A university weed-research group needs a self-driving field robot that straddles two rows of maize and tills out single weeds in the lane between them, so that it can compare spot tillage with spraying. It needs two robots a year, run and repaired by students with ordinary tools between plots.

Rows stand 762 mm apart. The robot turns on the spot at the headland and travels between farms on a trailer. It works in dust, dew and light rain, on soil with stones, and runs on the group's 51.2 V, 50 Ah battery (410 x 310 x 115 mm, 21 kg). It also carries their laptop.

Parts and outside work should stay under €30,000 a robot. The maker is a small machine builder with lathes, mills, saws, a press brake, welding and printers. Local suppliers cast, mould, spin, extrude, forge, cut sheet, make gears and coat.

| Need | Target |
|---|---|
| Crop height passed over | 900 mm |
| Tool to row centre | at least 50 mm |
| Tilled strip | at least 400 mm wide, 35 mm deep |
| Clearance under the raised tool | at least 150 mm |
| Raised to full depth | within 1.5 s |
| Driving speed | at least 1.2 m/s |
| Slope | climb 20 %, and stand on it without power |
| Length, width, height | at most 2,100 x 2,100 x 1,500 mm |
| Mass | at most 300 kg |
| Work on one charge | 4 h at 600 W average |
| Protection | IP54 |
| Emergency stop | ISO 13850, a button on each side |

**Design reasoning**

## What the rows leave free

The rows stand 381 mm either side of the middle. Wheels in the next lanes out give a track of 2 x 762 = 1,524 mm. Only two cross beams and the cables along them pass over the crop, with the beams' undersides at 1,066 mm.

At 300 kg each wheel carries 736 N. Three cases size the robot:

- **Turning on the spot.** With a side grip of 0.8, each tyre scrubs with 589 N. On a 1,420 mm wheelbase each wheel needs 589 x 710/762 x 0.21 = 115 N m.
- **Climbing 20 % in soft soil.** With a rolling resistance of 0.1: (0.196 + 0.10) x 2,943 N x 0.21 m / 4 = 46 N m a wheel.
- **Standing without power on 20 %.** 0.196 x 2,943 = 577 N.

The length limit would allow a 1,680 mm wheelbase, but the turn would then take 136 N m a wheel.

## Choices that set the layout

| Question | Chosen | Set aside, and why |
|---|---|---|
| Steering | Four driven wheels, skid steering | Four steered wheels need four more drives and pivots, which the cost aim can't spare |
| Wheel drive | Hub motor with 5:1 planetary gear | The same motor direct gives 30 N m peak against 115 |
| Tool guide | Swing arm hinged on the front beam | A vertical slide puts its guides down in the dust and soil |
| Lift | Direct-drive linear motor | A screw must run at 220 mm/s, and takes the blow when a stone lifts the tool |
| Tool weight | Two shock cords help the motor | The motor alone would hold about 460 N, against 156 N lasting |

## A portal that is scrubbed sideways

In a turn the 589 N acts at the ground, far below the beams. At the lower beam bolts the post carries 589 x 1.088 = 641 N m, which gives about 37 N/mm² through the bolt holes of a 152.4 x 50.8 x 3 mm tube. Mild steel yields at 235. The beam joint puts 589 x 1.117 / 0.058 / 2 = 5.7 kN on each M10 bolt. Sleeves welded through the posts keep those bolts from crushing the tube.

Each side has two 38.1 mm square rails. Milled clamps draw the rails up against the wheel modules, so a module comes off without cutting or welding.

## Wheels that pull, hold and come off

A bought frameless motor gives 12 N m rated and 30 N m peak. The 22-tooth sun drives the 110-tooth ring through planets on a fixed carrier. At 95 % efficiency the wheel gets 57 N m rated and 142 N m peak. Climbing fits the rating; a turn uses the peak for seconds. At 400 deg/s a wheel of 210 mm radius runs at 1.47 m/s.

An 8 N m spring-applied brake sits inside each stator. Four give 4 x 8 x 5 / 0.21 = 762 N, against the 577 N needed.

The axle stands still in open slots. Its outer end is 25 mm across, with an 18.3 mm square that takes the torque to a hard plate, and an 11 mm bore that brings the leads out. A wheel drops out once its plug, lead grommet, two axle nuts and torque plate are off.

The hub covers could be cast, but 16 a year won't repay a pattern or die. They are turned and milled from solid. One design serves both ends, because the 6204 and 6005 bearings are both 47 mm outside.

## Dropping the tiller and getting it back

The arm hinges 1,117 mm above the ground. The lift rod crosses it 720 mm down and the rotor sits 1,095 mm down. A 330 mm stroke swings the arm 27 degrees and moves the tine tips from 209 mm above the ground to 43 mm below. A full stroke in 1 s with even acceleration peaks at 0.66 m/s; the motor can do 1.5.

The tiller assembly weighs 54 kg with 3 kg of clinging soil. It asks an estimated 460 N of the lift when raised and 200 N at depth, where the cords give 230 and 320 N. The motor therefore pushes about 120 N at depth. Fully raised, the missing 230 N comes from a 500 N latch magnet with no current. The motor's 1,061 N peak pulls it free.

## A rotor that meets stones

Eight flanges at 60 mm pitch carry sixteen bent tines, which till about 476 mm. The skids make the tiller 640 mm wide and run 1 to 5 mm above firm ground at full depth. Each tine comes off by two bolts with the rotor in place.

A 750 W worm gear motor drives the rotor at 200 rpm through a 1:1 chain, with 27 N m rated and 58 peak. An M4 bolt of class 8.8 is the fuse: 8.78 mm² x 480 N/mm² x 18 mm = 76 N m.

## Pieces made twice a year

| Pieces | Material | Process, and what it asks |
|---|---|---|
| Beams, posts, rails, masts | S235 tube | Sawn and drilled; straight cuts |
| Fork legs, shelf, battery tray | 5052-H32 | Laser and brake; bend radii to suit thickness |
| Drum, hub covers, rotor bell | 6061-T6 | Turned; on bell and covers, the bearing seat and the locating diameter are cut in one chucking |
| Axle | 42CrMo4 | Turned, then milled |
| Sun, planets | 16MnCr5 | Hobbed and case-hardened |
| Torque plate | 450 HB wear steel | Laser-cut and drilled |
| Tiller side cases, skids | S355 | Cut, folded and welded |
| Tines | 42CrMo4 | Cut and bent soft, then hardened |
| Driver hoods, visor | PA12 | Powder printed; no mould |
| Rail clamps, tube cap | 6061-T6 | Milled |

Motors, ring gears, bearings, seals, chain, tyres, displays and controls are bought.

## Leads and stops

Each wheel has its driver on the shelf above the tyre, so only one 9 mm lead with supply and CAN runs to a module. The loom to the left side crosses behind the front beam. The lift cable follows the rear beam and leaves slack at the trunnion.

There is a stop button on the enclosure at the right and another by the dashboard at the left. Either brakes the wheels and rotor and damps the lift. A relay drops the contactor 0.5 s later, and the wheel brakes close.

## Building and opening it

Hubs and modules are built on the bench, slid onto the rails and clamped under the posts. The beams join the sides. The arm, tiller and lift follow, then the masts, battery and cables. The chain case opens from outside, and its motor plate slides to take up wear.

## Check against the brief

| Target | Verdict |
|---|---|
| Crop height | Met: 1,066 mm under the beams |
| Tool to row centre | Not shown: with the robot centred it is 61 mm at the skids, but 51 mm where the tiller motor's lead bows out beside the arm. That lead needs a clip to hold it closer in, and the steering error is to be tested against the 11 mm left at the skids |
| Strip and depth | 476 mm and 43 mm by geometry, but not shown in soil: its push on the tines is to be worked out against the lift's lasting 156 N, of which the cords already take about 120 at depth, then tested |
| Raised clearance | Met fully raised on the latch: 209 mm against 150. The motor alone would hold the tines at only about 110 mm between spots, so the PLC raises them into the latch after every spot. Two points stay open there: how warm the lift motor then gets is to be worked out, and the latch needs a stronger magnet, then a test over ruts, as a jolt of 0.6 g asks 1.6 x 460 - 230 = 506 N of its 500 |
| Drop time | To be tested; 1 s planned |
| Speed | Met: 1.47 m/s |
| Turn on the spot | To be tested; 115 of 142 N m |
| Slope | Met by calculation, climbing and standing |
| Size | Met: about 1,845 x 1,875 x 1,350 mm |
| Mass | Not shown: the estimate is 250 kg, but it may reach 280; the pieces' masses are to be summed and the robot weighed |
| Four hours | To be tested: 2,400 of 2,560 Wh leaves little reserve |
| IP54 | Missed for the laptop, which is unsealed and must come off in rain, and for the camera, whose case has vents and needs a sealed housing; the rest to be tested. The laptop needs a gasketed case, but a close one leaves only about 0.17 m² free to shed heat. At an assumed 25 W and 5 W/m² K the air in it gets 25 / (0.17 x 5) = 29 K warmer than outside, too much on a summer's day. The case's size and cooling, and glands that let the USB plugs through, are to be worked out, then tested for heat |
| Emergency stop | Buttons are on both sides, each on a yellow box, as ISO 13850 asks for yellow behind the red button; function to be tested |
| Repair by students | Tines, wheels and chain come off with spanners, hex keys and, for the chain's link, pliers; the lift's tail collar also needs a pin spanner |
| Trailer | The arm can be locked, as told below; where to lash the frame is to be worked out |
| €30,000 | Not costed, so the parts list is to be priced before release; sawn tube, cut sheet, bought drives and the absence of moulds and dies serve it |

The layout brings these trade-offs, of which the first three stay open:

- There is no suspension, so uneven ground twists the frame. What stress that puts in the beam joints is to be worked out.
- The lift has no brake yet, and needs one that closes without power. If power fails at depth, or a stop drops the contactor there, the cords swing the tines up, and they settle an estimated 20 to 30 mm above the ground, not in the latch. Even there only cords and a magnet hold the tiller over a student's hands, so a square M6 U-bolt of class 8.8 from the tool kit locks the raised arm for tine changes and the trailer. It goes up through four holes in the lift's rear tube, in front of the buffer on the shaft's tail, and two nuts keep it in. An assumed road jolt of 3 g asks 4 x 460 - 230 = 1,610 N of it. That bends its two legs, over 24 mm, with about 230 N/mm²; they yield at 640.
- Holding the tool between spots would take an estimated 130 N of the lift's 156 N. On the latch it takes none, but the motor must pull the tool off the magnet at every spot.
- All drives at their limits would draw 4 x 15 + 40 + 30 = 130 A. That is just over the 125 A fuse's rating, and the battery, made for 100 A, would bear it only briefly. The PLC caps the battery's current at 100 A, which slows the drives when all pull at once.

The model that follows doesn't have the laptop's case yet. I hold back its release until it has, and until the other open points are settled.

design.py (build123d, millimetres) builds the pieces and their assembly, and ends with product, the parts list, where each made piece names the folder of its shop programs. Its other words: bodies: what moves as one, the first standing still; joins: how the copies of a body hold; joints: a tree, each at 0 in the pose drawn; stops: copies that meet at the end of a range; loops: pins that close a linkage; couples: gears, screws, belts and cables; rolls: how it runs on the floor; springs: their two ends; cables: drawn only; order: each copy with the way it comes from, and how far; show: about six seconds of the product at work; along: threaded on before the wire is fixed; digs: goes into the ground; yearly: how many are made in a year; spec: the ratings, loads, sizes and flows of such a product; drives: what moves each axis; tools: tool points with their payload. Part 1 of 4:

FILE: design.py
"""Crop-straddling spot-tillage robot: four hub-motor wheel modules under a portal frame, and a rotary tiller on a swing arm that a linear motor lifts."""
from collections import defaultdict
from math import acos, cos, degrees, hypot, pi, radians, sin, tan

from build123d import *


# ---- Stock
THIN, SHEET, PLATE, HEAVY, THICK = 1.9, 3.04, 4.76, 6.35, 9.53
RADIUS = {THIN: 2, SHEET: 3, PLATE: 6, HEAVY: 9.5}  # inside bend radius for each thickness
WALL, TUBE_R = 3, 6  # frame tubes
PITCH = {3: 0.5, 4: 0.7, 5: 0.8, 6: 1, 8: 1.25, 10: 1.5, 12: 1.75, 16: 2}
CLEAR = {3: 3.4, 4: 4.5, 5: 5.5, 6: 6.6, 8: 9, 10: 11}
STANDOFF_D, CLINCH, CLINCH_T = {3: 4.2, 5: 7.1, 6: 8.7}, 0.25, 1
SINK_D = 13.6  # for an ISO 10642 M6 head

# ---- Frame
TRACK, WHEELBASE, WHEEL_R = 1524, 1420, 210
DECK, POST_H = 603, 588
POST_W, POST_L = 50.8, 152.4
BEAM_W, BEAM_H, BEAM_DROP = 50.8, 101.6, 74
BEAM_Z = DECK + POST_H - BEAM_DROP
BEAM_L = TRACK - POST_W - 2 * HEAVY
BEAM_BOLTS = [(i * 42.5, j * 29) for i in (-1, 1) for j in (-1, 1)]
FOOT_W, FOOT_L = 150, 290
DECK_BOLT_X, DECK_BOLT_Y = 28, 122
RAIL, RAIL_R, RAIL_X = 38.1, 5, 55.5  # a rail's flat top ends where the leg's bend begins
RAIL_FRONT, RAIL_REAR = -856, 914
RAIL_TOP = DECK - 2 * HEAVY
RAIL_Z = RAIL_TOP - RAIL / 2
CRUSH_D, CRUSH_WALL = 16, 2.5
BEAM_SLEEVE_D, BEAM_SLEEVE_WALL, RIVET_NUT_D = 10, 1.6, 7
CLAMP_T, CLAMP_STEM, CLAMP_SPAN, CLAMP_TAP = 24, 72, 140, 20
CLAMP_WING, CLAMP_H, TRAY_WING, TRAY_CLAMP_H = 16, RAIL - 1, 12, RAIL + 0.4  # a rail clamp's stem is shorter than the thinnest rail
RAIL_PINS = [end * WHEELBASE / 2 + way * DECK_BOLT_Y - RAIL_FRONT for end in (-1, 1) for way in (-1, 1)]

# ---- Wheel module; heights are from the axle
FORK = 79  # half the gap between the legs
FORK_TOP = RAIL_TOP - WHEEL_R
LEG_FOOT, LEG_FOOT_W, LEG_TOP_W, LEG_SHOULDER = -18, 81, 134, 368
SHELF_Y, SHELF_L, SHELF_TOP = 224, 250, 336
SHELF_BOLTS = [(i * 105, h) for i in (-1, 1) for h in (252, 315)]
SLOT_Y, SLOT_L, SLOT_W = 318, 60, 22
COVER_POST, COVER_TOP, COVER_FOOT = 45, 354, 16
COVER_SCREWS = [(i * 80, h) for i in (-1, 1) for h in (246, 300)]
TORQUE_BOLTS = [(-42, 4), (42, 4)]
DRIVER_L, DRIVER_W, BOARD_T, DRIVER_POST = 100, 70, 1.6, 10
DRIVER_HOLES = [(i * 45, j * 30) for i in (-1, 1) for j in (-1, 1)]
SUPPLY_AT, PHASE_AT, SENSE_AT = (-39, 4), (0, -25), (22, 27)
CAN_AT, BRAKE_AT, PAD_AT, PAD_L, PAD_W, PAD_T = (-32, 27), (-32, -30), (0, -6), 66, 22, 6
HOOD_L, HOOD_W, HOOD_H, HOOD_WALL, GASKET_T, GASKET_ROOM = DRIVER_L + 8, DRIVER_W + 8, 62, 2.5, 3, 2
HOOD_EAR, HOOD_SCREWS = 7, [(i * 36, j * 48) for i in (-1, 1) for j in (-1, 1)]  # outside the gasket
SOCKET_D, SOCKET_UP, SOCKET_IN, PLUG_D, PLUG_SEAT, PLUG_END = 16, 45, 9, 15.5, 5, 42  # a plug passes the outer axle nut
HUB_SOCKET, SUPPLY_SOCKET = (-1, 20), (1, SUPPLY_AT[1])  # which end of the hood, and where across it

# ---- Geared hub, z outward along the axle
AXLE_D, AXLE_END, AXLE_THREAD, AXLE_PITCH, AXLE_FLATS, AXLE_BORE = 20, 107, 16, 1.5, 13, 11
OUTER_D, OUTER_THREAD, AXLE_SQUARE, SQUARE_END = 25, 18, 18.3, FORK + HEAVY + THICK - 2.5  # the outer end takes the torque and passes the leads
AXLE_SHOULDER, STATOR_SEAT, STATOR_STOP, AXLE_COLLAR, WINDOW_Z, WINDOW_L = FORK - 1, 26, 34, 30, 44, 16
KEY_W, KEY_DEPTH, KEYWAY, HUB_KEY_L, HUB_KEY_Z = 6, 3.5, 2.8, 22, -40
MODULE, SUN_Z, PLANET_Z, RING_Z, BACKLASH = 1.5, 22, 44, 110, 0.1
ORBIT = MODULE * (SUN_Z + PLANET_Z) / 2
PLANET_ANGLES = (60, 180, 300)
GEAR_IN, GEAR_OUT = -29, -11  # faces of the gear train
PLANET_W, PIN_D, PIN_SEAT, CARRIER_T, BUSH_D, BUSH_L = 15.6, 14, 12, 7, 18, 16
RIM_D, RIM_HALF, FLANGE_D, RING_D = 202, 38, 228, 180  # 4.00-8 tyre seat
RING_PRESS = 0.1  # H7/s6
DOG_D, DOG_L, DOG_SEAT_D, DOG_SEAT = 4, 3, 4.1, 2  # ISO 4028 M6; three dog points stand in the ring and drive the drum when heat has eased the fit
HUB_PCD, HUB_SCREWS, HUB_TAP, RING_SCREWS = 191, 6, 12, (30, 150, 270)
HUB_BEARING_D, HUB_BEARING_Z, INNER_BEARING_W, OUTER_BEARING_W = 47, 66, 14, 12  # 6204 and 6005, by their outward faces
SEAL_BORE, SEAL_D, SEAL_Z, BOSS_Z, COVER_IN, SHIM_T = 30, 40, 68, 75, HUB_BEARING_Z - INNER_BEARING_W, 1
WEB_Z, RIB_DEPTH, RIBS, RIB_W, RIB_IN, RIB_OUT = 60, 5, 6, 8, 47, 84
ROTOR_BEARING_Z, MAGNET_Z, STACK, COIL_END = -2, 2, 36, 5
STACK_Z, BELL_RIM, COIL_Z = MAGNET_Z + 2 + STACK / 2, MAGNET_Z + STACK + 4, MAGNET_Z + 2 + STACK + COIL_END
BRAKE_D, BRAKE_Z, DISC_Z, DISC_T, BELL_HUB, BELL_FLATS, BRAKE_SCREW_R, STATOR_WEB = 86, 26, 4, 3, 42, 38, 37, 5
HALL_IN, HALL_OUT, HALL_SPAN = 44, 78, 25
TYRE_HALF, LUGS, TYRE_STRETCH, BEAD_SQUEEZE = 55, 16, 1.5, 1

# ---- Swing arm and tiller: y down the arms from their hinge, z square to them
BLOCK_H, BLOCK_BOLTS, BLOCK_FOOT, JOURNAL, RING_REACH = 24, 66, 7, 17, 16  # pillow block KP003
ARM_BLOCK_X, LIFT_BLOCK_X = 244, 45
HINGE_Y = WHEELBASE / 2 - BEAM_W / 2 - BLOCK_H
ARM_ANGLE, ARM_X, ARM, ARM_WALL, ARM_L, ARM_HEAD, ARM_MITRE = 50.5, 137, 38.1, 4.76, 858, 19, 25
PIVOT_D, PIVOT_L = 24, 520
ROD_AT, ROD_D, ROD_L, ROD_THREAD, ROD_SLEEVE_D, ROD_SLEEVE_WALL, BALL_W = 720, 16, 350, 12, 18, 0.9, 21
BAR_L, BAR_T = 612, 25.4
HITCH_L, HITCH_W, HITCH_AT, HITCH_BOLTS = 73, 100, 805, (219, 285)
BAR_SCREW_X, BAR_SCREW_AT, BAR_TAP = 283, ARM_L + BAR_T / 2, 16  # inside the side cases
ROTOR_AT, ROTOR_UP = 1095, 70
CASE_X, CASE_DEEP, CASE_TOP, CASE_FOOT, CASE_GASKET_W = 265, 33, -312, 45, 8
CASE_HALF = ROTOR_UP - ARM / 2
CASE_POSTS = [(-285, 0), (-70, 12), (32, -38), (32, 38)]
SKID_W, SKID_TILT, SKID_HEEL, TOE_L, TOE_BEND = 54, 15, 45, 35, 35
BEARING_BOLTS = [(27, 27), (-27, -27)]
HOOD_BOLT = (-100, 0)
CHAIN_PITCH, ROLLER_D, SPROCKET_Z, CHAIN_LINKS, CHAIN_SET = 12.7, 8.51, 15, 44, 8  # ISO 606 08B
CHAIN_SPAN = (CHAIN_LINKS - SPROCKET_Z) / 2 * CHAIN_PITCH
SPROCKET_X, SPROCKET_HUB, SPROCKET_T, SPROCKET_BORE, SPROCKET_TIP, HUB_D = 270, 14, 7.2, 18, 66, 32
DRIVE_SEAT, SHEAR_AT, SHEAR_HOLE = CASE_X - HEAVY + 1, 6, 4.1
HUB_HOLE, ROTOR_KEY_L, CASE_SEAL_D = 36, 28, 35
SLIDE_SCREWS = [(x, j * y) for x, y in ((-50, 26), (37, 13)) for j in (-1, 1)]  # clear of chain and teeth
GEARBOX_BOLTS = [(i * 26.5, j * 26.5) for i in (-1, 1) for j in (-1, 1)]  # worm box size 040, M6 on a 75 circle
GUARD_R, GUARD_X = 120, CASE_X - PLATE
HEX, ROTOR_JOURNAL, BEARING_W, WAVE_H = 28, 25, 30, 2
TINES, TINE_STEP, TINE_W, TINE_ROOT, TINE_TIP, TINE_BEND, TINE_RADIUS = 8, 60, 40, 62, 43, 40, 12
TINE_HEEL, TINE_BOLTS, TINE_FLANGE_L, TINE_FLANGE_W = 22, [(32, 0), (50, 0)], 118, 36
BEVEL, LAND = 25, 0.8
SPACER_D, SPACER_WALL = 38.1, 2.1
STACK_HALF = GUARD_X - BEARING_W - WAVE_H
END_SPACER_L = STACK_HALF - (TINES - 1) * TINE_STEP / 2 - PLATE / 2

# ---- Lift: z down the shaft from the trunnion
STROKE, SHAFT_L, SHAFT_D = 330.2, 762, 25.4
MOTOR_AT, MOTOR_L, MOTOR_W, MOTOR_UP, NOSE = 411, 381, 60, 42, 12.7
BUFFER_BORE, BUFFER_T = 24.8, 11  # stretched over the shaft; the front one stands off the motor, so that the keeper always reaches the latch magnet
SHAFT_TIP = MOTOR_AT - NOSE - BUFFER_T - STROKE + SHAFT_L
COLLAR_D, COLLAR_T, COLLAR_BORE, SHAFT_THREAD, SHAFT_PITCH, SHAFT_TAP = 42, 5, 13, 12.7, 1.954, 24  # 1/2-13 UNC in both ends of the shaft
LATCH_D, LATCH_T, LATCH_PAD_T, TUBE_SHORT = 40, 8, 5, 4
LATCH_FLOOR = SHAFT_TIP - SHAFT_L - COLLAR_T - LATCH_T - LATCH_PAD_T
MOTOR_BOLTS = [(i * 23, j * 23) for i in (-1, 1) for j in (-1, 1)]
TUBE_AT, TUBE_D, CAP_L, CAP_EYE = 45, 50.8, 51, 17
CAP_W = 2 * (LIFT_BLOCK_X - RING_REACH)
TRUNNION_L, STRAP_POST_AT, STRAP_POST_D, STRAP_TOP_X, STRAP_FOOT_X = 140, 31, 10, 41, 57
PUSH_D, ROD_END_L, JAM_NUT, THREAD_SHOWS = 19, 64, 8, 5
ROD_Y, ROD_Z = ROD_AT * cos(radians(ARM_ANGLE)) - 2 * HINGE_Y, -ROD_AT * sin(radians(ARM_ANGLE))
LIFT_L = hypot(ROD_Y, ROD_Z)
PUSH_L = LIFT_L - SHAFT_TIP - COLLAR_T - ROD_END_L - JAM_NUT - THREAD_SHOWS
STRAP_L = hypot(LIFT_L - STRAP_POST_AT, STRAP_FOOT_X - STRAP_TOP_X)

# ---- Masts and equipment
INNER_RAIL = TRACK / 2 - RAIL_X + RAIL / 2  # the face that the masts lean on
MAST_X = INNER_RAIL + RAIL / 2
DISPLAY_MAST_Y, DISPLAY_MAST_FOOT, DISPLAY_MAST_L = 52, 435, 795
BOX_MAST_Y, BOX_MAST_FOOT, BOX_MAST_L = 342, 300, 875
DASH_MAST, DASH_WALL, DASH_Y, DASH_MAST_FOOT, DASH_MAST_L = 31.75, 1.6, 440, 425, 525
CLAMP_PLATE, SADDLE_SLOT, SADDLE_GAP = 104, RAIL + 1.2, 1  # takes a coated tube that is 0.5 over or under size
BRACKET_SLEEVE_D, BRACKET_SLEEVE_WALL, BRACKET_SLEEVE_L = 13, 2, RAIL - 0.3  # keeps a bracket from bowing
MAST_BOLTS = [(i * 33, j * 33) for i in (-1, 1) for j in (-1, 1)]
CROSS_BOLTS = [(0, -14), (0, 14)]  # through the display's brackets and its mast
DASH_HOLES = (215, 310)  # from the mast's foot
U_BOLTS = [(i * 19, j * 28) for i in (-1, 1) for j in (-1, 1)]
DISPLAY_CLAMP_Z, DISPLAY_BACK, DISPLAY_TILT, DISPLAY_T, VESA = 1106, (-85, 19), 40, 72, 100
SWITCH_Z, SWITCH_SIDE, SWITCH_SHELF = 797, 47, 55
SWITCH_SCREWS = [(22, 30), (22, 70), (78, 30), (78, 70)]
CONVERTER_SCREWS = [(6, 45), (94, 45)]
DASH_AT, DASH_TILT, DASH_SCREWS, VISOR_SCREW = (-42, 0, -84), 20, [(i * 55, y) for i in (-1, 1) for y in (0, -28)], 45
DASH_STOP_AT, DASH_STOP_SHELF = (58, 0, -60), 6  # behind the dashboard
STOP_ENTRY, DASH_STOP_ENTRY, DASH_GLAND_ROOM = 8, 12, 19  # the dashboard's stop box stands in the open, and takes an M12 gland
BOX_Z, BOX_L, BOX_H, BOX_DEEP, LID_DEEP, BOX_WALL = 1118, 386, 288, 110, 53, 3
LID_SCREWS = [(i * 181, j * 132) for i in (-1, 1) for j in (-1, 1)]
FRONT_GLANDS = [(46, 60), (16, 60), (-14, 60)]
FLOOR_GLANDS, SMALL_GLAND = [(x, 45) for x in (-151, -127, -103, -79, -55, -31, 43)] + [(105, 85)], (135, 85)
STOP_AT, STOP_SCREWS = (93, 65), [(-22, -22), (22, 22)]
DIN_X, DIN_L, DIN_H, DIN_ROWS, DIN_SCREWS, ROTOR_DRIVER_AT = -37.5, 254, 15, (72, -58), (-100, 100), (130, 10)
BATTERY_W, BATTERY_L, BATTERY_H, BATTERY_X, BATTERY_Y = 310, 410, 115, 751, -218
TIE_STEP, TIE_T, TRAY_TAB = 101, 1.5, 14
LAPTOP_X, LAPTOP_PAD_T, LAPTOP_PADS = 70, 3, [(55, -150), (55, 150)]
RAIL_TIES, RAIL_LEAD_DROP = (-160, 110), 25
TRAY_BOLTS = [(TRACK / 2 - BATTERY_X + i * DECK_BOLT_X, j * (BATTERY_L / 2 + TRAY_TAB)) for i in (-1, 1) for j in (-1, 1)]
MAGNET_D, MAGNET_T, HOLSTER_MAGNETS = 25, 4, [(-20, 30), (-72, 30)]
CAMERA_SCREWS, MOUNT_SCREWS, CAMERA_OUT = (-22.5, 22.5), (-28, 28), 40
REAR_CLIPS, FRONT_CLIPS, CLIP_Z = (96, 369, 654), (-600, -400, 400, 600), 38


# ======== Features ========
def outline(points):
    """A face through (x, y) corners; a third number rounds that corner."""
    corners, runs = [Vector(p[0], p[1]) for p in points], []
    for k, p in enumerate(points):
        here, back, ahead = corners[k], (corners[k - 1] - corners[k]).normalized(), (corners[(k + 1) % len(points)] - corners[k]).normalized()
        half = acos(max(-1, min(1, back.dot(ahead)))) / 2
        r = p[2] if len(p) > 2 else 0
        runs.append([here + back * (r / tan(half)), here + (back + ahead).normalized() * (r / sin(half) - r), here + ahead * (r / tan(half))] if r else [here])
    edges = [Edge.make_three_point_arc(*run) for run in runs if len(run) == 3]
    edges += [Edge.make_line(a[-1], b[0]) for a, b in zip(runs, runs[1:] + runs[:1]) if (a[-1] - b[0]).length > 1e-6]
    return Face(Wire(edges))


def oblong(w, h, r=0, x=0, y=0):
    return [(x + i * w / 2, y + j * h / 2, r) for i, j in ((-1, -1), (1, -1), (1, 1), (-1, 1))]


def mirrored(right):
    """A whole outline from its right half."""
    return [*right, *((-p[0], *p[1:]) for p in reversed(right))]


def circle_of(r, angles):
    return [(r * cos(radians(a)), r * sin(radians(a))) for a in angles]


def chamfered(profile):
    """A turned profile of (r, z) corners; a third number chamfers that corner."""
    out = []
    for k, p in enumerate(profile):
        for q in (profile[k - 1], profile[(k + 1) % len(profile)]) if any(p[2:]) else (None,):
            f = p[2] / hypot(q[0] - p[0], q[1] - p[1]) if q else 0
            out.append((p[0] + (q[0] - p[0]) * f, p[1] + (q[1] - p[1]) * f) if q else p)
    return out


def face_at(origin, z=(0, 0, 1), x=None):
    return Plane(origin, x_dir=x, z_dir=z)


def slab(points, t, on=Plane.XY, mode=Mode.ADD):
    extrude(on * outline(points), t, dir=on.z_dir, mode=mode)


def turned(profile, on=Plane.XY, mode=Mode.ADD):
    revolve(on * (Plane.XZ * outline(chamfered(profile))), Axis(on.origin, on.z_dir), mode=mode)


def pegs(points, d, h, on=Plane.XY, mode=Mode.ADD):
    add([Solid.make_cylinder(d / 2, h, face_at(on.from_local_coords(p), on.z_dir, on.x_dir)) for p in points], mode=mode)


def holes(points, d, depth, on=Plane.XY):
    pegs(points, d, depth, on, Mode.SUBTRACT)


def tapped(points, d, depth, on=Plane.XY):
    """Blind threads into the face: drilled three pitches deeper, to the drill's point."""
    core, floor = (d - PITCH[d]) / 2, depth + 3 * PITCH[d]
    for p in points:
        turned([(0, 0), (d / 2, 0), (d / 2, depth), (core, depth), (core, floor), (0, floor + 0.6 * core)], face_at(on.from_local_coords(p), on.z_dir), Mode.SUBTRACT)


def slot(length, width, t, x=0, y=0, on=Plane.XY):
    slab(oblong(length, width, width / 2, x, y), t, on, Mode.SUBTRACT)


def fold(on, a, b, t, angle, r=None):
    """Bends the sheet that lies right of the edge a to b, upward for a positive angle. Gives the flange's plane: x along the edge, y away from the bend."""
    r, way = r or RADIUS[t], 1 if angle > 0 else -1
    start, end = on.from_local_coords(a), on.from_local_coords(b)
    hinge = Axis(start + on.z_dir * (t + r if way > 0 else -r), (end - start) * way)
    revolve(Face(Wire.make_polygon([start, end, end + on.z_dir * t, start + on.z_dir * t])), hinge, abs(angle))
    origin = hinge.position + (start - hinge.position).rotate(Axis((0, 0, 0), hinge.direction), abs(angle))
    return Plane(origin, x_dir=end - start, z_dir=on.z_dir.rotate(Axis((0, 0, 0), hinge.direction), abs(angle)))


def flange(on, a, b, t, angle, length, corner=0, r=None):
    """A bend with a plain flange of that length."""
    leaf, width = fold(on, a, b, t, angle, r), hypot(b[0] - a[0], b[1] - a[1])
    slab([(0, 0), (width, 0), (width, length, corner), (0, length, corner)], t, leaf)
    return leaf


def box_tube(w, h, wall, r, length, on=Plane.XY):
    slab(oblong(w, h, r), length, on)
    slab(oblong(w - 2 * wall, h - 2 * wall, max(r - wall, 0)), length, on, Mode.SUBTRACT)


def double_d(d, flats, t):
    """The hole for an axle end with flats."""
    with BuildSketch() as hole:
        Circle(d / 2)
        Rectangle(flats, 2 * d, mode=Mode.INTERSECT)
    extrude(hole.sketch, t, mode=Mode.SUBTRACT)


def gear_flank(teeth, addendum, dedendum, thinner, steps=2):
    """(radius, half angle) along a 20 degree involute tooth, from root to tip."""
    pitch = MODULE * teeth / 2
    base, root, tip = pitch * cos(radians(20)), pitch - dedendum * MODULE, pitch + addendum * MODULE
    involute = lambda r: tan(acos(base / r)) - acos(base / r)
    half = lambda r: degrees((pi * MODULE / 2 - thinner) / (2 * pitch) + involute(pitch) - involute(max(r, base)))
    low = max(root, base)
    return [(r, half(r)) for r in ([root] if root < base else []) + [low + (tip - low) * k / steps for k in range(steps + 1)]]


def gear_face(teeth, flank, phase=0):
    spot = lambda r, a: Vector(r * cos(radians(a)), r * sin(radians(a)))
    edges = []
    for k in range(teeth):
        mid, step = phase + 360 * k / teeth, 360 / teeth
        rise, fall = ([spot(r, mid + way * a) for r, a in flank] for way in (-1, 1))
        edges += [Edge.make_line(*side[:2]) for side in (rise, fall) if len(side) > 3]
        edges += [Edge.make_three_point_arc(*side[-3:]) for side in (rise, fall)]
        edges += [Edge.make_three_point_arc(rise[-1], spot(flank[-1][0], mid), fall[-1]), Edge.make_three_point_arc(fall[0], spot(flank[0][0], mid + step / 2), spot(flank[0][0], mid + step - flank[0][1]))]
    return Face(Wire(edges))


def keyway(bore, length, on=Plane.XY):
    """DIN 6885 keyway in a hub, toward +x."""
    slab(oblong(bore / 2 + KEYWAY, KEY_W, x=(bore / 2 + KEYWAY) / 2), length, on, Mode.SUBTRACT)


def key_seat(shaft, z, length, side=1):
    """Seat for a square-ended DIN 6885 B key of that length, toward +x or -x."""
    slot(length + KEY_W, KEY_W, KEY_DEPTH + 1, on=face_at((side * (shaft / 2 - KEY_DEPTH), 0, z), (side, 0, 0), (0, 0, 1)))


# ======== Geared hub ========
AXLE_PROFILE = [(0, -AXLE_END), (AXLE_THREAD / 2, -AXLE_END, 1.2), (AXLE_THREAD / 2, -AXLE_SHOULDER), (AXLE_D / 2, -AXLE_SHOULDER, 0.5), (AXLE_D / 2, 12), (11.8, 12), (11.8, 13),
                (STATOR_SEAT / 2 + 0.015, 13, 0.3), (STATOR_SEAT / 2 + 0.015, STATOR_STOP), (AXLE_COLLAR / 2, STATOR_STOP, 0.3), (AXLE_COLLAR / 2, HUB_BEARING_Z - OUTER_BEARING_W, 0.3),
                (OUTER_D / 2, HUB_BEARING_Z - OUTER_BEARING_W), (OUTER_D / 2, SQUARE_END, 0.5), (OUTER_THREAD / 2, SQUARE_END), (OUTER_THREAD / 2, AXLE_END, 1.2),
                (AXLE_BORE / 2, AXLE_END), (AXLE_BORE / 2, WINDOW_Z - WINDOW_L / 2), (0, WINDOW_Z - WINDOW_L / 2 - 2)]
BELL_PROFILE = [(14.5, GEAR_OUT, 0.3), (20, GEAR_OUT, 0.5), (20, -8), (83, -8, 1), (83, BELL_RIM, 0.5), (79, BELL_RIM, 0.5), (79, MAGNET_Z), (77, MAGNET_Z), (77, -4), (BELL_HUB / 2, -4), (BELL_HUB / 2, 12),
                (15.99, 12, 0.5), (15.99, ROTOR_BEARING_Z), (14.5, ROTOR_BEARING_Z)]
SUN_PROFILE = [(11.9, GEAR_IN + 0.5, 0.3), (MODULE * (SUN_Z / 2 + 1), GEAR_IN + 0.5), (MODULE * (SUN_Z / 2 + 1), GEAR_OUT), (14.53, GEAR_OUT), (14.53, -2.5, 0.5), (11.9, -2.5, 0.3)]
PLANET_PROFILE = [(BUSH_D / 2, 0, 0.5), (MODULE * (PLANET_Z / 2 + 1), 0), (MODULE * (PLANET_Z / 2 + 1), PLANET_W), (BUSH_D / 2, PLANET_W, 0.5)]
PLANET_HOLES, PLANET_HOLE_D = circle_of(20, range(0, 360, 60)), 13
PIN_PROFILE = [(0, -CARRIER_T), (PIN_SEAT / 2 + 0.02, -CARRIER_T, 0.5), (PIN_SEAT / 2 + 0.02, 0), (PIN_D / 2 - 0.025, 0, 0.3), (PIN_D / 2 - 0.025, BUSH_L + 0.2), (9.5, BUSH_L + 0.2), (9.5, BUSH_L + 2.2, 0.5), (0, BUSH_L + 2.2)]
CARRIER_PROFILE = [(AXLE_D / 2 + 0.02, SHIM_T - COVER_IN, 0.5), (18, SHIM_T - COVER_IN, 1), (18, GEAR_IN - CARRIER_T), (62, GEAR_IN - CARRIER_T, 0.5), (62, GEAR_IN, 0.5), (AXLE_D / 2 + 0.02, GEAR_IN, 0.3)]
CARRIER_WINDOWS, CARRIER_WINDOW_D = circle_of(42, (0, 120, 240)), 20
SLEEVE_PROFILE = [(AXLE_D / 2 + 0.04, GEAR_IN, 0.2), (11.5, GEAR_IN, 0.2), (11.5, ROTOR_BEARING_Z, 0.2), (AXLE_D / 2 + 0.04, ROTOR_BEARING_Z, 0.2)]
HUB_SPACER_PROFILE, OUTER_SPACER_PROFILE = ([(d / 2 + 0.04, HUB_BEARING_Z, 0.3), (SEAL_BORE / 2, HUB_BEARING_Z, 0.8), (SEAL_BORE / 2, BOSS_Z + 1), (19, BOSS_Z + 1, 0.5), (19, FORK, 0.5), (d / 2 + 0.04, FORK, 0.3)]
                                            for d in (AXLE_D, OUTER_D))
RING_PROFILE = [(MODULE * (RING_Z / 2 - 1), GEAR_IN), ((RING_D + RING_PRESS) / 2, GEAR_IN, 0.5), ((RING_D + RING_PRESS) / 2, GEAR_OUT, 1), (MODULE * (RING_Z / 2 - 1), GEAR_OUT)]
DRUM_PROFILE = [(RING_D / 2, -RIM_HALF, 0.5), (RIM_D / 2, -RIM_HALF, 1), (RIM_D / 2, RIM_HALF, 1), (RING_D / 2, RIM_HALF, 0.5), (RING_D / 2, 34), (86, 34), (86, GEAR_OUT), (RING_D / 2, GEAR_OUT)]
HUB_COVER_PROFILE = [(86, 35), (RING_D / 2 - 0.04, 35, 0.5), (RING_D / 2 - 0.04, RIM_HALF), (FLANGE_D / 2, RIM_HALF, 2), (FLANGE_D / 2, 44, 2), (90, 44), (90, WEB_Z, 2), (41, WEB_Z), (30, 67), (30, BOSS_Z, 1.5),
                     (SEAL_D / 2, BOSS_Z, 0.5), (SEAL_D / 2, SEAL_Z), (18.5, SEAL_Z), (18.5, HUB_BEARING_Z), (HUB_BEARING_D / 2 - 0.01, HUB_BEARING_Z), (HUB_BEARING_D / 2 - 0.01, COVER_IN, 0.5), (86, COVER_IN)]
BRAKE_SCREWS = circle_of(BRAKE_SCREW_R, (60, 180, 300))
HUB_HOLES = circle_of(HUB_PCD / 2, range(0, 360, 360 // HUB_SCREWS))
RIB_POCKET = [(*circle_of(r, [way * (180 / RIBS - degrees(RIB_W / 2 / r))])[0], 6) for r, way in ((RIB_IN + 4, -1), (RIB_OUT, -1), (RIB_OUT, 1), (RIB_IN + 4, 1))]
RIB_POCKET.insert(2, (RIB_OUT + 1, 0, 40))


def make_axle():
    with BuildPart() as axle:
        turned(AXLE_PROFILE)
        with Locations(*[(0, i * (AXLE_FLATS / 2 + 2), -AXLE_SHOULDER - 15) for i in (-1, 1)]):
            Box(AXLE_D, 4, 30, mode=Mode.SUBTRACT)
        with Locations((0, 0, AXLE_SHOULDER + 15)), PolarLocations(AXLE_SQUARE / 2 + 2, 4):
            Box(4, OUTER_D, 30, mode=Mode.SUBTRACT)
        for side in (-1, 1):
            key_seat(AXLE_D, HUB_KEY_Z, HUB_KEY_L, side)
        slot(WINDOW_L, AXLE_BORE, AXLE_COLLAR, on=face_at((0, 0, WINDOW_Z), (1, 0, 0), (0, 0, 1)))  # the leads leave the bore here, and are potted in it with silicone
    return axle.part


def make_turned(profile):
    with BuildPart() as piece:
        turned(profile)
    return piece.part


def make_rotor_bell():
    with BuildPart() as bell:
        turned(BELL_PROFILE)
        for side in (-1, 1):
            slab(oblong(BELL_HUB, 4, y=side * (BELL_FLATS / 2 + 2)), 12, mode=Mode.SUBTRACT)  # two flats drive the brake's disc
    return bell.part


def make_axle_sleeve():
    return make_turned(SLEEVE_PROFILE)


def make_hub_spacer():
    """The seal runs on it, and the axle nut clamps the leg against it."""
    return make_turned(HUB_SPACER_PROFILE)


def make_outer_spacer():
    return make_turned(OUTER_SPACER_PROFILE)


def make_planet_pin():
    return make_turned(PIN_PROFILE)


def make_sun():
    with BuildPart() as sun:
        turned(SUN_PROFILE)
        gaps = Face(Wire.make_circle(25)) - gear_face(SUN_Z, gear_flank(SUN_Z, 1.05, 1.25, BACKLASH))
        extrude(Plane.XY.offset(GEAR_OUT) * gaps, 20, dir=(0, 0, -1), mode=Mode.SUBTRACT)
    return sun.part


def make_planet():
    with BuildPart() as planet:
        extrude(gear_face(PLANET_Z, gear_flank(PLANET_Z, 1.05, 1.25, BACKLASH)), PLANET_W, dir=(0, 0, 1))
        turned(PLANET_PROFILE, mode=Mode.INTERSECT)
        holes(PLANET_HOLES, PLANET_HOLE_D, PLANET_W)
    return planet.part


def make_ring_gear():
    """Once it is pressed in, the seats of the set screws are drilled through the drum's holes."""
    with BuildPart() as ring:
        turned(RING_PROFILE)
        extrude(Plane.XY.offset(GEAR_IN) * gear_face(RING_Z, gear_flank(RING_Z, 1.25, 1.05, -BACKLASH), 180 / RING_Z), GEAR_OUT - GEAR_IN, dir=(0, 0, 1), mode=Mode.SUBTRACT)
        for angle in RING_SCREWS:
            holes([(0, 0)], DOG_SEAT_D, (RIM_D - RING_D) / 2 + DOG_SEAT, ring_screw_face(angle))
    return ring.part


def make_planet_carrier():
    with BuildPart() as carrier:
        turned(CARRIER_PROFILE)
        back = Plane.XY.offset(GEAR_IN - CARRIER_T)
        holes(circle_of(ORBIT, PLANET_ANGLES), PIN_SEAT, CARRIER_T, back)
        holes(CARRIER_WINDOWS, CARRIER_WINDOW_D, CARRIER_T, back)
        slab(oblong(AXLE_D + 2 * KEYWAY, KEY_W), GEAR_IN + COVER_IN, Plane.XY.offset(-COVER_IN), Mode.SUBTRACT)  # two DIN 6885 keyways
    return carrier.part


def ring_screw_face(angle):
    """On the tyre's seat over the ring gear, looking inward."""
    (x, y), = circle_of(RIM_D / 2, [angle])
    return face_at((x, y, (GEAR_IN + GEAR_OUT) / 2), (-x, -y, 0), (0, 0, 1))


def make_drum():
    with BuildPart() as drum:
        turned(DRUM_PROFILE)
        for side in (-1, 1):
            tapped(HUB_HOLES, 5, HUB_TAP, face_at((0, 0, side * RIM_HALF), (0, 0, -side), (1, 0, 0)))
        for angle in RING_SCREWS:
            holes([(0, 0)], 6, (RIM_D - RING_D) / 2 + 1, ring_screw_face(angle))
    return drum.part


def make_hub_cover():
    with BuildPart() as cover:
        turned(HUB_COVER_PROFILE)
        for k in range(RIBS):
            slab(RIB_POCKET, RIB_DEPTH, Plane.XY.offset(WEB_Z - RIB_DEPTH).rotated((0, 0, 360 * (k + 0.5) / RIBS)), Mode.SUBTRACT)
        holes(HUB_HOLES, CLEAR[5], 10, Plane.XY.offset(RIM_HALF))
    return cover.part


def make_hall_board():
    with BuildPart() as board:
        with BuildSketch():
            Circle(HALL_OUT)
            Circle(HALL_IN, mode=Mode.SUBTRACT)
            Polygon((0, 0), *circle_of(2 * HALL_OUT, (-HALL_SPAN, HALL_SPAN)), align=None, mode=Mode.INTERSECT)
        extrude(amount=BOARD_T)
    return board.part


def make_stator():
    bore, web, low, high = STATOR_SEAT / 2, BRAKE_Z + STATOR_WEB, STACK_Z - STACK / 2, STACK_Z + STACK / 2 - 1
    with BuildPart() as stator:
        turned([(bore, 13), (18, 13), (18, BRAKE_Z), (44, BRAKE_Z), (44, low), (50.5, low), (50.5, high), (44, high), (44, web), (18, web), (18, STATOR_STOP), (bore, STATOR_STOP, 0.5)])
        holes(circle_of(31, range(30, 360, 60)), 15, high)
        holes(BRAKE_SCREWS, CLEAR[4], high)
        with Locations((0, 0, STACK_Z)), PolarLocations(58, 18):
            Box(16, 16, STACK + 2 * COIL_END)  # coils
        with Locations((0, 0, STACK_Z)), PolarLocations(67.5, 18):
            Box(4, 20, STACK)  # tooth shoes
    return stator.part


def make_magnet_ring():
    with BuildPart() as ring:
        turned([(74.5, MAGNET_Z), (79, MAGNET_Z), (79, BELL_RIM), (74.5, BELL_RIM)])
        with Locations((0, 0, STACK_Z)), PolarLocations(73, 20):
            Box(4, 19, STACK + 2)
    return ring.part


def make_brake():
    """Coil, springs, armature and end plate as one body, in the hollow of the stator."""
    bore, r = BELL_HUB / 2 + 2, BRAKE_D / 2
    with BuildPart() as brake:
        turned([(bore, 1), (r, 1, 0.5), (r, BRAKE_Z, 0.5), (bore, BRAKE_Z), (bore, DISC_Z + DISC_T + 0.1), (r - 2.5, DISC_Z + DISC_T + 0.1), (r - 2.5, DISC_Z - 0.1), (bore, DISC_Z - 0.1)])
        holes(BRAKE_SCREWS, 4, 9, Plane.XY.offset(BRAKE_Z - 9))
    return brake.part


def make_brake_disc():
    with BuildPart() as disc:
        pegs([(0, 0)], BRAKE_D - 6, DISC_T)
        with BuildSketch():
            Circle(BELL_HUB / 2 + 0.1)
            Rectangle(BRAKE_D, BELL_FLATS + 0.2, mode=Mode.INTERSECT)
        extrude(amount=DISC_T, mode=Mode.SUBTRACT)
    return disc.part


def make_tyre():
    wall = [(RIM_D / 2 - TYRE_STRETCH, RIM_HALF + BEAD_SQUEEZE), (FLANGE_D / 2 + 2, RIM_HALF + BEAD_SQUEEZE), (138, TYRE_HALF - 4, 25), (183, TYRE_HALF - 4, 20), (WHEEL_R - 9, 0, 100)]
    stations = [(WHEEL_R, -5, (2, -1)), (WHEEL_R, 25, (-5.5, -9)), (WHEEL_R - 4, 43, (-10.5, -14)), (WHEEL_R - 12, TYRE_HALF, (-14, -18)), (176, TYRE_HALF, (-14, -19.5)), (166, 43, (-11, -17)), (186, -7, (3, -2))]
    with BuildPart() as lug:
        ConvexPolyhedron([(*p, z) for r, z, angles in stations for p in circle_of(r, angles)])
    with BuildPart() as tyre:
        revolve(Plane.XZ * outline(wall + [(p[0], -p[1], *p[2:]) for p in wall[-2::-1]]), Axis.Z)
        for half, hand in ((0, lug.part), (0.5, lug.part.mirror(Plane.XY))):
            add([hand.rotate(Axis.Z, 360 * (k + half) / LUGS) for k in range(LUGS)])
        revolve(Plane.XZ * outline(oblong(48, 66, 20, 142)), Axis.Z, mode=Mode.SUBTRACT)
    return tyre.part


# ======== Wheel module ========
def leg_blank(flats):
    """What both legs share: the tapered face with the top flange that lies on the rails, and the slot for the axle's flats."""
    top = FORK_TOP - RADIUS[HEAVY]
    slab(mirrored([(LEG_FOOT_W, LEG_FOOT), (LEG_TOP_W, LEG_SHOULDER), (LEG_TOP_W, top)]), HEAVY)
    lid = flange(Plane.XY, (-LEG_TOP_W, top), (LEG_TOP_W, top), HEAVY, -90, FORK - RADIUS[HEAVY] - 0.5, 4)
    holes([(LEG_TOP_W + i * DECK_BOLT_Y, FORK - RADIUS[HEAVY] - DECK_BOLT_X) for i in (-1, 1)], CLEAR[8], HEAVY, lid)
    jaw = flats / 2 + 0.2
    slab(mirrored([(jaw + 2, LEG_FOOT), (jaw, LEG_FOOT + 4), (jaw, 0)]), HEAVY, mode=Mode.SUBTRACT)  # the wheel drops out here
    slot(SLOT_L, SLOT_W, HEAVY, y=SLOT_Y)
    holes(SHELF_BOLTS, CLEAR[6], HEAVY)


def leg_wings(angle, length, drop, heel):
    """The stiffening flanges along both slanted edges, cut back at top and foot."""
    edge = hypot(LEG_TOP_W - LEG_FOOT_W, LEG_SHOULDER - LEG_FOOT)
    slab([(0, 0), (edge, 0), (edge - heel, length, 5), (drop, length, 5)], HEAVY, fold(Plane.XY, (LEG_TOP_W, LEG_SHOULDER), (LEG_FOOT_W, LEG_FOOT), HEAVY, angle))
    slab([(0, 0), (edge, 0), (edge - drop, length, 5), (heel, length, 5)], HEAVY, fold(Plane.XY, (-LEG_FOOT_W, LEG_FOOT), (-LEG_TOP_W, LEG_SHOULDER), HEAVY, angle))


def make_inner_leg():
    with BuildPart() as leg:
        leg_blank(AXLE_FLATS)
        double_d(AXLE_THREAD + 0.3, AXLE_FLATS + 0.4, HEAVY)
        leg_wings(45, 25, 20, 10)
    return leg.part


def make_outer_leg():
    with BuildPart() as leg:
        leg_blank(AXLE_SQUARE)
        slab(oblong(AXLE_SQUARE + 0.4, AXLE_SQUARE + 0.4, 0.5), HEAVY, mode=Mode.SUBTRACT)
        leg_wings(90, COVER_POST - RADIUS[HEAVY], 12, 14)
        holes(TORQUE_BOLTS + COVER_SCREWS, CLEAR[6], HEAVY)
    return leg.part


def make_wheel_cover():
    half = lambda y: LEG_FOOT_W + (LEG_TOP_W - LEG_FOOT_W) * (y - LEG_FOOT) / (LEG_SHOULDER - LEG_FOOT) + RADIUS[HEAVY] - 1
    with BuildPart() as cover:
        slab(mirrored([(58, COVER_FOOT + 7, 3), (62, COVER_FOOT, 3), (half(COVER_FOOT), COVER_FOOT, 3), (half(COVER_TOP), COVER_TOP)]), THIN)
        brow = fold(Plane.XY, (-half(COVER_TOP), COVER_TOP), (half(COVER_TOP), COVER_TOP), THIN, -60)
        slab([(0, 0), (2 * half(COVER_TOP), 0), (2 * half(COVER_TOP) - 8, 48, 2), (8, 48, 2)], THIN, brow)
        holes(COVER_SCREWS, STANDOFF_D[6], THIN)
    return cover.part


def make_shelf():
    flat, rise = FORK - PLATE - RADIUS[PLATE], SHELF_Y + PLATE + RADIUS[PLATE]
    with BuildPart() as shelf:
        slab(oblong(SHELF_L, 2 * flat), PLATE)
        for side in (-1, 1):
            cheek = fold(Plane.XY, (-side * SHELF_L / 2, side * flat), (side * SHELF_L / 2, side * flat), PLATE, 90)
            slab([(0, 0), (SHELF_L, 0), (SHELF_L, 20), (SHELF_L - 10, SHELF_TOP - rise, 8), (10, SHELF_TOP - rise, 8), (0, 20)], PLATE, cheek)
            holes([(SHELF_L / 2 + x, y - rise) for x, y in SHELF_BOLTS + COVER_SCREWS], CLEAR[6], PLATE, cheek)
            slot(SLOT_L, SLOT_W, PLATE, SHELF_L / 2, SLOT_Y - rise, cheek)
        holes(DRIVER_HOLES, STANDOFF_D[3], PLATE)
        holes(HOOD_SCREWS, 4, PLATE)
    return shelf.part


def make_lead_grommet():
    with BuildPart() as grommet:  # slit to its hole, so that it goes round the leads once their plug is through the slot
        slab(oblong(SLOT_L + 6, SLOT_W + 6, SLOT_W / 2 + 3), 2, Plane.XY.offset(-PLATE - 2))
        slab(oblong(SLOT_L + 2, SLOT_W + 2, SLOT_W / 2 + 1), PLATE + HEAVY, Plane.XY.offset(-PLATE))
        holes([(0, 0)], AXLE_BORE, 30, Plane.XY.offset(-PLATE - 2))
        slab(oblong(0.4, SLOT_W, y=SLOT_W / 2), 30, Plane.XY.offset(-PLATE - 2), Mode.SUBTRACT)
    return grommet.part


def make_socket(key):
    """A sealed panel socket; origin in the wall's outer face. The key's width tells the two kinds apart."""
    with BuildPart() as socket:
        turned([(0, -SOCKET_IN), (SOCKET_D / 2, -SOCKET_IN, 0.5), (SOCKET_D / 2, 0), (11, 0), (11, 3, 0.5), (10, 3), (10, 17, 0.5), (PLUG_D / 2, 17, 0.5), (PLUG_D / 2, PLUG_SEAT), (0, PLUG_SEAT)])
        slab(oblong(key, 2, y=PLUG_D / 2), 10, Plane.XY.offset(PLUG_SEAT))
    return socket.part


def make_plug(key):
    with BuildPart() as plug:
        turned([(0, PLUG_SEAT), (PLUG_D / 2, PLUG_SEAT, 0.5), (PLUG_D / 2, PLUG_END - 7), (6, PLUG_END), (0, PLUG_END)])
        slab(oblong(key + 0.2, 2.2, y=PLUG_D / 2), 11, Plane.XY.offset(PLUG_SEAT), Mode.SUBTRACT)
    return plug.part


def make_torque_plate():
    with BuildPart() as plate:
        slab(oblong(110, 38, 6, y=1), THICK)
        slab(oblong(AXLE_SQUARE + 0.2, AXLE_SQUARE + 0.2, 0.8), THICK, mode=Mode.SUBTRACT)
        holes(TORQUE_BOLTS, CLEAR[6], THICK)
    return plate.part


def clamp_outline(high, wing):
    return mirrored([(CLAMP_SPAN / 2, -wing, 3), (CLAMP_SPAN / 2, 0, 1), (CLAMP_STEM / 2, 0, 4.2), (CLAMP_STEM / 2, high, 2)])


def make_clamp(high, wing):
    with BuildPart() as clamp:
        slab(clamp_outline(high, wing), CLAMP_T)
        tapped([(-DECK_BOLT_X, 0), (DECK_BOLT_X, 0)], 8, CLAMP_TAP, face_at((0, high, CLAMP_T / 2), (0, -1, 0), (1, 0, 0)))
        holes([(-RAIL_X, 0), (RAIL_X, 0)], 8, wing, face_at((0, -wing, CLAMP_T / 2), (0, 1, 0), (1, 0, 0)))
    return clamp.part


def make_rail_clamp():
    """The deck bolts, at 12 N m, draw its wings up against the whole width of both rails; a screw in each wing pins a rail by a hole in its underside."""
    return make_clamp(CLAMP_H, CLAMP_WING)


def make_tray_clamp():
    """Its stem is bolted up between the rails; a screw in each wing, at 3 N m, presses a rail against the tray."""
    return make_clamp(TRAY_CLAMP_H, TRAY_WING)


def make_driver_board():
    with BuildPart() as board:
        slab(oblong(DRIVER_L, DRIVER_W, 3), BOARD_T)
        holes(DRIVER_HOLES, 3.2, BOARD_T)
    return board.part


def socket_face(end, across):
    """On the hood's end wall, looking outward."""
    return face_at((end * HOOD_L / 2, across, SOCKET_UP), (end, 0, 0), (0, end, 0))


def make_driver_hood():
    """The feet of its ears set the squeeze of the gasket; each end wall takes a socket."""
    rim = Plane.XY.offset(GASKET_ROOM)
    with BuildPart() as hood:
        slab(oblong(HOOD_L, HOOD_W, 6), HOOD_H - GASKET_ROOM, rim)
        chamfer(hood.edges().group_by(Axis.Z)[-1], 3)
        slab(oblong(HOOD_L + 7, HOOD_W + 7, 9.5), 3, rim)
        for x, y in HOOD_SCREWS[1::2]:
            slab(oblong(14, 2 * y + 14, 7, x), HOOD_EAR - GASKET_ROOM, rim)
        pegs(HOOD_SCREWS, 9, GASKET_ROOM)
        slab(oblong(HOOD_L - 2 * HOOD_WALL, HOOD_W - 2 * HOOD_WALL, 3.5), HOOD_H - 3, mode=Mode.SUBTRACT)
        holes(HOOD_SCREWS, CLEAR[4], HOOD_EAR)
        for seat in (HUB_SOCKET, SUPPLY_SOCKET):
            holes([(0, 0)], SOCKET_D + 0.4, HOOD_WALL, socket_face(*seat).offset(-HOOD_WALL))
    return hood.part


def make_pad(length, width, t):
    with BuildPart() as pad:
        slab(oblong(length, width), t)
    return pad.part


def make_hood_gasket():
    with BuildPart() as gasket:
        slab(oblong(DRIVER_L + 15, DRIVER_W + 15, 9.5), GASKET_T)
        slab(oblong(DRIVER_L + 3, DRIVER_W + 3, 3.5), GASKET_T, mode=Mode.SUBTRACT)
    return gasket.part


# ======== Frame ========
def make_rail():
    with BuildPart() as rail:
        box_tube(RAIL, RAIL, WALL, RAIL_R, RAIL_REAR - RAIL_FRONT)
        holes([(z, 0) for z in RAIL_PINS], CLEAR[8], WALL, face_at((0, RAIL / 2, 0), (0, -1, 0), (0, 0, 1)))
    return rail.part


def make_post():
    with BuildPart() as post:
        box_tube(POST_W, POST_L, WALL, TUBE_R, POST_H)
        holes(BEAM_BOLTS, CRUSH_D, POST_W, face_at((-POST_W / 2, 0, POST_H - BEAM_DROP), (1, 0, 0), (0, 1, 0)))
    return post.part


def make_foot_plate():
    with BuildPart() as foot:
        slab(oblong(FOOT_W, FOOT_L, 10), HEAVY)
        holes([(i * DECK_BOLT_X, j * DECK_BOLT_Y) for i in (-1, 1) for j in (-1, 1)], CLEAR[8], HEAVY)
        holes([(0, 0)], 12, HEAVY)  # drains the post
    return foot.part


def make_end_plate():
    with BuildPart() as plate:
        slab(oblong(POST_L, 2 * BEAM_DROP, 6), HEAVY)
        holes(BEAM_BOLTS, CLEAR[10], HEAVY)
        holes([(0, -40)], 8, HEAVY)  # vents the beam
    return plate.part


def beam_tube(block_x, clips):
    """A beam along z, y up, with the bolt holes of two pillow blocks and the rivet nuts' holes for the cable clips on its +x side."""
    box_tube(BEAM_W, BEAM_H, WALL, TUBE_R, BEAM_L, Plane.XY.offset(-BEAM_L / 2))
    side = face_at((BEAM_W / 2, 0, 0), (-1, 0, 0), (0, 0, 1))
    holes([(i * block_x, j * BLOCK_BOLTS / 2) for i in (-1, 1) for j in (-1, 1)], BEAM_SLEEVE_D, BEAM_W, side)
    holes([(z, CLIP_Z) for z in clips], RIVET_NUT_D, WALL, side)


def make_front_beam():
    with BuildPart() as beam:
        beam_tube(ARM_BLOCK_X, FRONT_CLIPS)
        holes([(z, 0) for z in MOUNT_SCREWS], RIVET_NUT_D, WALL, face_at((0, BEAM_H / 2, 0), (0, -1, 0), (0, 0, 1)))
    return beam.part


def make_rear_beam():
    with BuildPart() as beam:
        beam_tube(LIFT_BLOCK_X, [-x for x in REAR_CLIPS])
    return beam.part


def make_round_tube(d, wall, length):
    with BuildPart() as tube:
        with BuildSketch():
            Circle(d / 2)
            Circle(d / 2 - wall, mode=Mode.SUBTRACT)
        extrude(amount=length)
    return tube.part


def make_crush_sleeve():
    return make_round_tube(CRUSH_D, CRUSH_WALL, POST_W)


def make_beam_sleeve():
    return make_round_tube(BEAM_SLEEVE_D, BEAM_SLEEVE_WALL, BEAM_W)


def make_rail_plug():
    with BuildPart() as plug:
        slab(oblong(RAIL + 3, RAIL + 3, 4), 8)
        with BuildSketch(Plane.XY.offset(8)):
            Rectangle(RAIL - 4, RAIL - 4)
        extrude(amount=3, taper=78)
        box_tube(RAIL - 2 * WALL, RAIL - 2 * WALL, 2.5, 3, 16, Plane.XY.offset(-16))
    return plug.part


def make_rail_tie():
    """Round a rail and the lead that hangs under it."""
    loop = lambda t: mirrored([(5 + t, -RAIL / 2 - RAIL_LEAD_DROP - t, 3 + t), (RAIL / 2 + t, -RAIL / 2 - t / 3), (RAIL / 2 + t, RAIL / 2 + t, RAIL_R + t)])
    with BuildPart() as tie:
        slab(loop(1.2), 5, Plane.XY.offset(-2.5))
        slab(loop(0), 5, Plane.XY.offset(-2.5), Mode.SUBTRACT)
    return tie.part


# ======== Swing arm ========
def stepped_rod(steps):
    """A solid profile from (diameter, from, to, chamfer) lengths; shoulders keep a small edge break."""
    points = [(0, steps[0][1])]
    for k, (d, a, b, c) in enumerate(steps):
        points += [(d / 2, a, c) if k == 0 or steps[k - 1][0] < d else (d / 2, a), (d / 2, b, c) if k == len(steps) - 1 or steps[k + 1][0] < d else (d / 2, b)]
    return points + [(0, steps[-1][2])]


def two_ended(upper):
    """A whole profile from its upper half."""
    return [(p[0], -p[1], *p[2:]) for p in reversed(upper)] + upper


PIVOT_SHOULDER = ARM_BLOCK_X - RING_REACH

PIVOT_PROFILE = stepped_rod([(JOURNAL - 0.04, -PIVOT_L / 2, -PIVOT_SHOULDER, 1), (PIVOT_D - 0.06, -PIVOT_SHOULDER, PIVOT_SHOULDER, 0.5), (JOURNAL - 0.04, PIVOT_SHOULDER, PIVOT_L / 2, 1)])
ROD_SHOULDER = ARM_X + ARM / 2 + 0.2
LIFT_ROD_PROFILE = stepped_rod([(ROD_THREAD, -ROD_L / 2, -ROD_SHOULDER, 1.2), (ROD_D, -ROD_SHOULDER, ROD_SHOULDER, 0.5), (ROD_THREAD, ROD_SHOULDER, ROD_L / 2, 1.2)])
ROD_HOLE, ROD_SLEEVE_L = 16.5, ARM_X - ARM / 2 - BALL_W / 2 - 0.2
ARM_DRAIN, ARM_DRAIN_D = (ARM_L - 10, 9), 6  # in the low corner, clear of the weld


def make_arm():
    """Along z from the hinge, y toward the lift."""
    with BuildPart() as arm:
        box_tube(ARM, ARM, ARM_WALL, TUBE_R, ARM_L + 2 * ARM_HEAD, Plane.XY.offset(-2 * ARM_HEAD))
        split(bisect_by=face_at((0, 0, -ARM_HEAD), (0, sin(radians(ARM_MITRE)), cos(radians(ARM_MITRE)))))
        side = face_at((-ARM / 2, 0, 0), (1, 0, 0), (0, 0, 1))
        holes([(0, 0)], PIVOT_D, ARM, side)
        holes([(ROD_AT, 0)], ROD_HOLE, ARM, side)
        holes([ARM_DRAIN], ARM_DRAIN_D, ARM, side)  # lets out the rain that enters at the open head
    return arm.part


def make_pivot_shaft():
    return make_turned(PIVOT_PROFILE)


def make_cross_bar():
    with BuildPart() as bar:
        slab(oblong(BAR_T, ARM), BAR_L, Plane.XY.offset(-BAR_L / 2))
        tapped([(-BAR_SCREW_X, 0), (BAR_SCREW_X, 0)], 8, BAR_TAP, face_at((0, ARM / 2, 0), (0, -1, 0), (0, 0, 1)))
    return bar.part


def make_hitch_plate():
    """Its foot stands on the cross bar."""
    with BuildPart() as plate:
        slab([(-HITCH_W / 2, 0), (HITCH_W / 2, 0), (HITCH_W / 2, -HITCH_L, 6), (-HITCH_W / 2, -HITCH_L, 6)], THICK)
        holes([(i * (HITCH_BOLTS[1] - HITCH_BOLTS[0]) / 2, HITCH_AT - ARM_L) for i in (-1, 1)], CLEAR[8] + 0.6, THICK)
        slot(52, 14, THICK, y=-20)
    return plate.part


def make_lift_rod():
    return make_turned(LIFT_ROD_PROFILE)


def make_rod_sleeve():
    return make_round_tube(ROD_SLEEVE_D, ROD_SLEEVE_WALL, ROD_SLEEVE_L)


# ======== Tiller ========
def side_case(hand):
    """A channel that opens outward, x down the arm from the rotor; hand 1 has the hitch bolts on its -y side. A plate is welded into each end."""
    bend = SHEET + RADIUS[SHEET]
    half = CASE_HALF - bend
    slab([(CASE_TOP, -half), (CASE_FOOT, -half), (CASE_FOOT, half), (CASE_TOP, half)], SHEET)
    for side, a, b in ((1, CASE_TOP, CASE_FOOT), (-1, CASE_FOOT, CASE_TOP)):
        wall = flange(Plane.XY, (a, side * half), (b, side * half), SHEET, 90, CASE_DEEP - bend)
        if side == -hand:
            holes([(abs(y - ROTOR_AT - a), x - CASE_X - bend) for x, y in ((HITCH_BOLTS[1], HITCH_AT), (BAR_SCREW_X, BAR_SCREW_AT))], CLEAR[8], SHEET, wall)
    holes([(x, hand * y) for x, y in BEARING_BOLTS] + [HOOD_BOLT], CLEAR[8], SHEET)
    holes(CASE_POSTS, STANDOFF_D[5], SHEET)


def make_chain_case():
    """It holds 150 g of semi-fluid grease. The motor plate covers its slots, and slides in them to take up 3 % of wear with the chain on."""
    with BuildPart() as case:
        side_case(1)
        holes([(0, 0)], CASE_SEAL_D, SHEET)
        for (x, y), d in [((0, 0), HUB_HOLE)] + [(p, CLEAR[6]) for p in SLIDE_SCREWS]:
            slot(d + CHAIN_SET + 1, d, SHEET, x - CHAIN_SPAN - (CHAIN_SET - 1) / 2, y)
    return case.part


def make_bearing_case():
    with BuildPart() as case:
        side_case(-1)
        holes([(0, 0)], ROTOR_JOURNAL + 5, SHEET)
    return case.part


def make_case_end():
    half = CASE_HALF - SHEET - 0.1
    with BuildPart() as end:
        slab(mirrored([(half, SHEET, RADIUS[SHEET]), (half, CASE_DEEP)]), PLATE)
    return end.part


def case_outline(inset=0):
    return oblong(CASE_FOOT - CASE_TOP - 2 * inset, 2 * (CASE_HALF - inset), 2, (CASE_TOP + CASE_FOOT) / 2)


def make_case_cover():
    with BuildPart() as cover:
        slab(case_outline(), SHEET)
        holes(CASE_POSTS, CLEAR[5], SHEET)
    return cover.part


def make_case_gasket():
    with BuildPart() as gasket:
        slab(case_outline(), GASKET_T)
        slab(case_outline(CASE_GASKET_W), GASKET_T, mode=Mode.SUBTRACT)
    return gasket.part


def make_skid():
    """Origin under the case's leading corner, x toward the heel. At full depth the sole runs 2 degrees nose up, behind an upturned toe."""
    heel, half = 2 * CASE_HALF / cos(radians(SKID_TILT)) - RADIUS[PLATE] * tan(radians(45 + SKID_TILT / 2)), SKID_W / 2
    with BuildPart() as skid:
        slab([(-4, -half), (heel, -half), (heel, half), (-4, half)], PLATE)
        flange(Plane.XY, (-4, -half), (-4, half), PLATE, TOE_BEND, TOE_L, 10)
        flange(Plane.XY, (heel, half), (heel, -half), PLATE, 90 + SKID_TILT, SKID_HEEL, 6)
    return skid.part


def make_motor_plate(drilled=True):
    """Its face at z = HEAVY lies on the back of the chain case, on liquid gasket."""
    with BuildPart() as plate:
        slab(oblong(114, 88, 8, -7), HEAVY)
        holes([(0, 0)], HUB_HOLE, HEAVY)
        if drilled:
            holes(SLIDE_SCREWS, 6, HEAVY)
            for p in GEARBOX_BOLTS:
                turned([(0, 0), (CLEAR[6] / 2, 0), (CLEAR[6] / 2, HEAVY - (SINK_D - CLEAR[6]) / 2), (SINK_D / 2, HEAVY), (0, HEAVY)], face_at((*p, 0)), Mode.SUBTRACT)
    return plate.part


def make_hitch_lug():
    with BuildPart() as lug:  # welded to the back of a side case
        slab([(-15, -15, 6), (CASE_X - HITCH_BOLTS[0], -15), (CASE_X - HITCH_BOLTS[0], 15), (-15, 15, 6)], THICK)
        holes([(0, 0)], 8, THICK)
    return lug.part


FACET = 2 * (GUARD_R - RADIUS[PLATE]) * tan(radians(22.5))


def make_tiller_hood():
    """Four facets round the rotor and a lip behind; the top facet is level when the tiller is raised."""
    width = 2 * GUARD_X
    with BuildPart() as hood:
        slab(oblong(width, FACET), PLATE)
        front = flange(Plane.XY, (GUARD_X, -FACET / 2), (-GUARD_X, -FACET / 2), PLATE, -45, FACET)
        flange(front, (0, FACET), (width, FACET), PLATE, -45, 66)
        rear = flange(Plane.XY, (-GUARD_X, FACET / 2), (GUARD_X, FACET / 2), PLATE, -45, FACET)
        flange(rear, (0, FACET), (width, FACET), PLATE, 45, 36)
    return hood.part


def make_hood_end():
    """x level and y up when the tiller is raised."""
    out = GUARD_R + PLATE + 3
    corner = out * tan(radians(22.5))
    level = lambda p: tuple(Vector(*p).rotate(Axis.Z, -ARM_ANGLE))[:2]
    with BuildPart() as end:
        slab([(-out, -22, 6), (-40, -52, 20), (30, -52, 20), (out + 6, corner - 14, 6), (out + 6, corner - 6), (corner, out, 10), (-corner, out, 10), (-out, corner, 10)], PLATE)
        holes([level(p) for p in BEARING_BOLTS + [HOOD_BOLT]], CLEAR[8], PLATE)
        slot(120, ROTOR_JOURNAL + 5, PLATE, (ROTOR_JOURNAL + 5 - 120) / 2, on=Plane.XY.rotated((0, 0, 90)))  # the rotor drops out here
    return end.part


HEX_HALF, SHAFT_END = STACK_HALF - 1.5, SPROCKET_X + SPROCKET_HUB + SPROCKET_T - 0.5
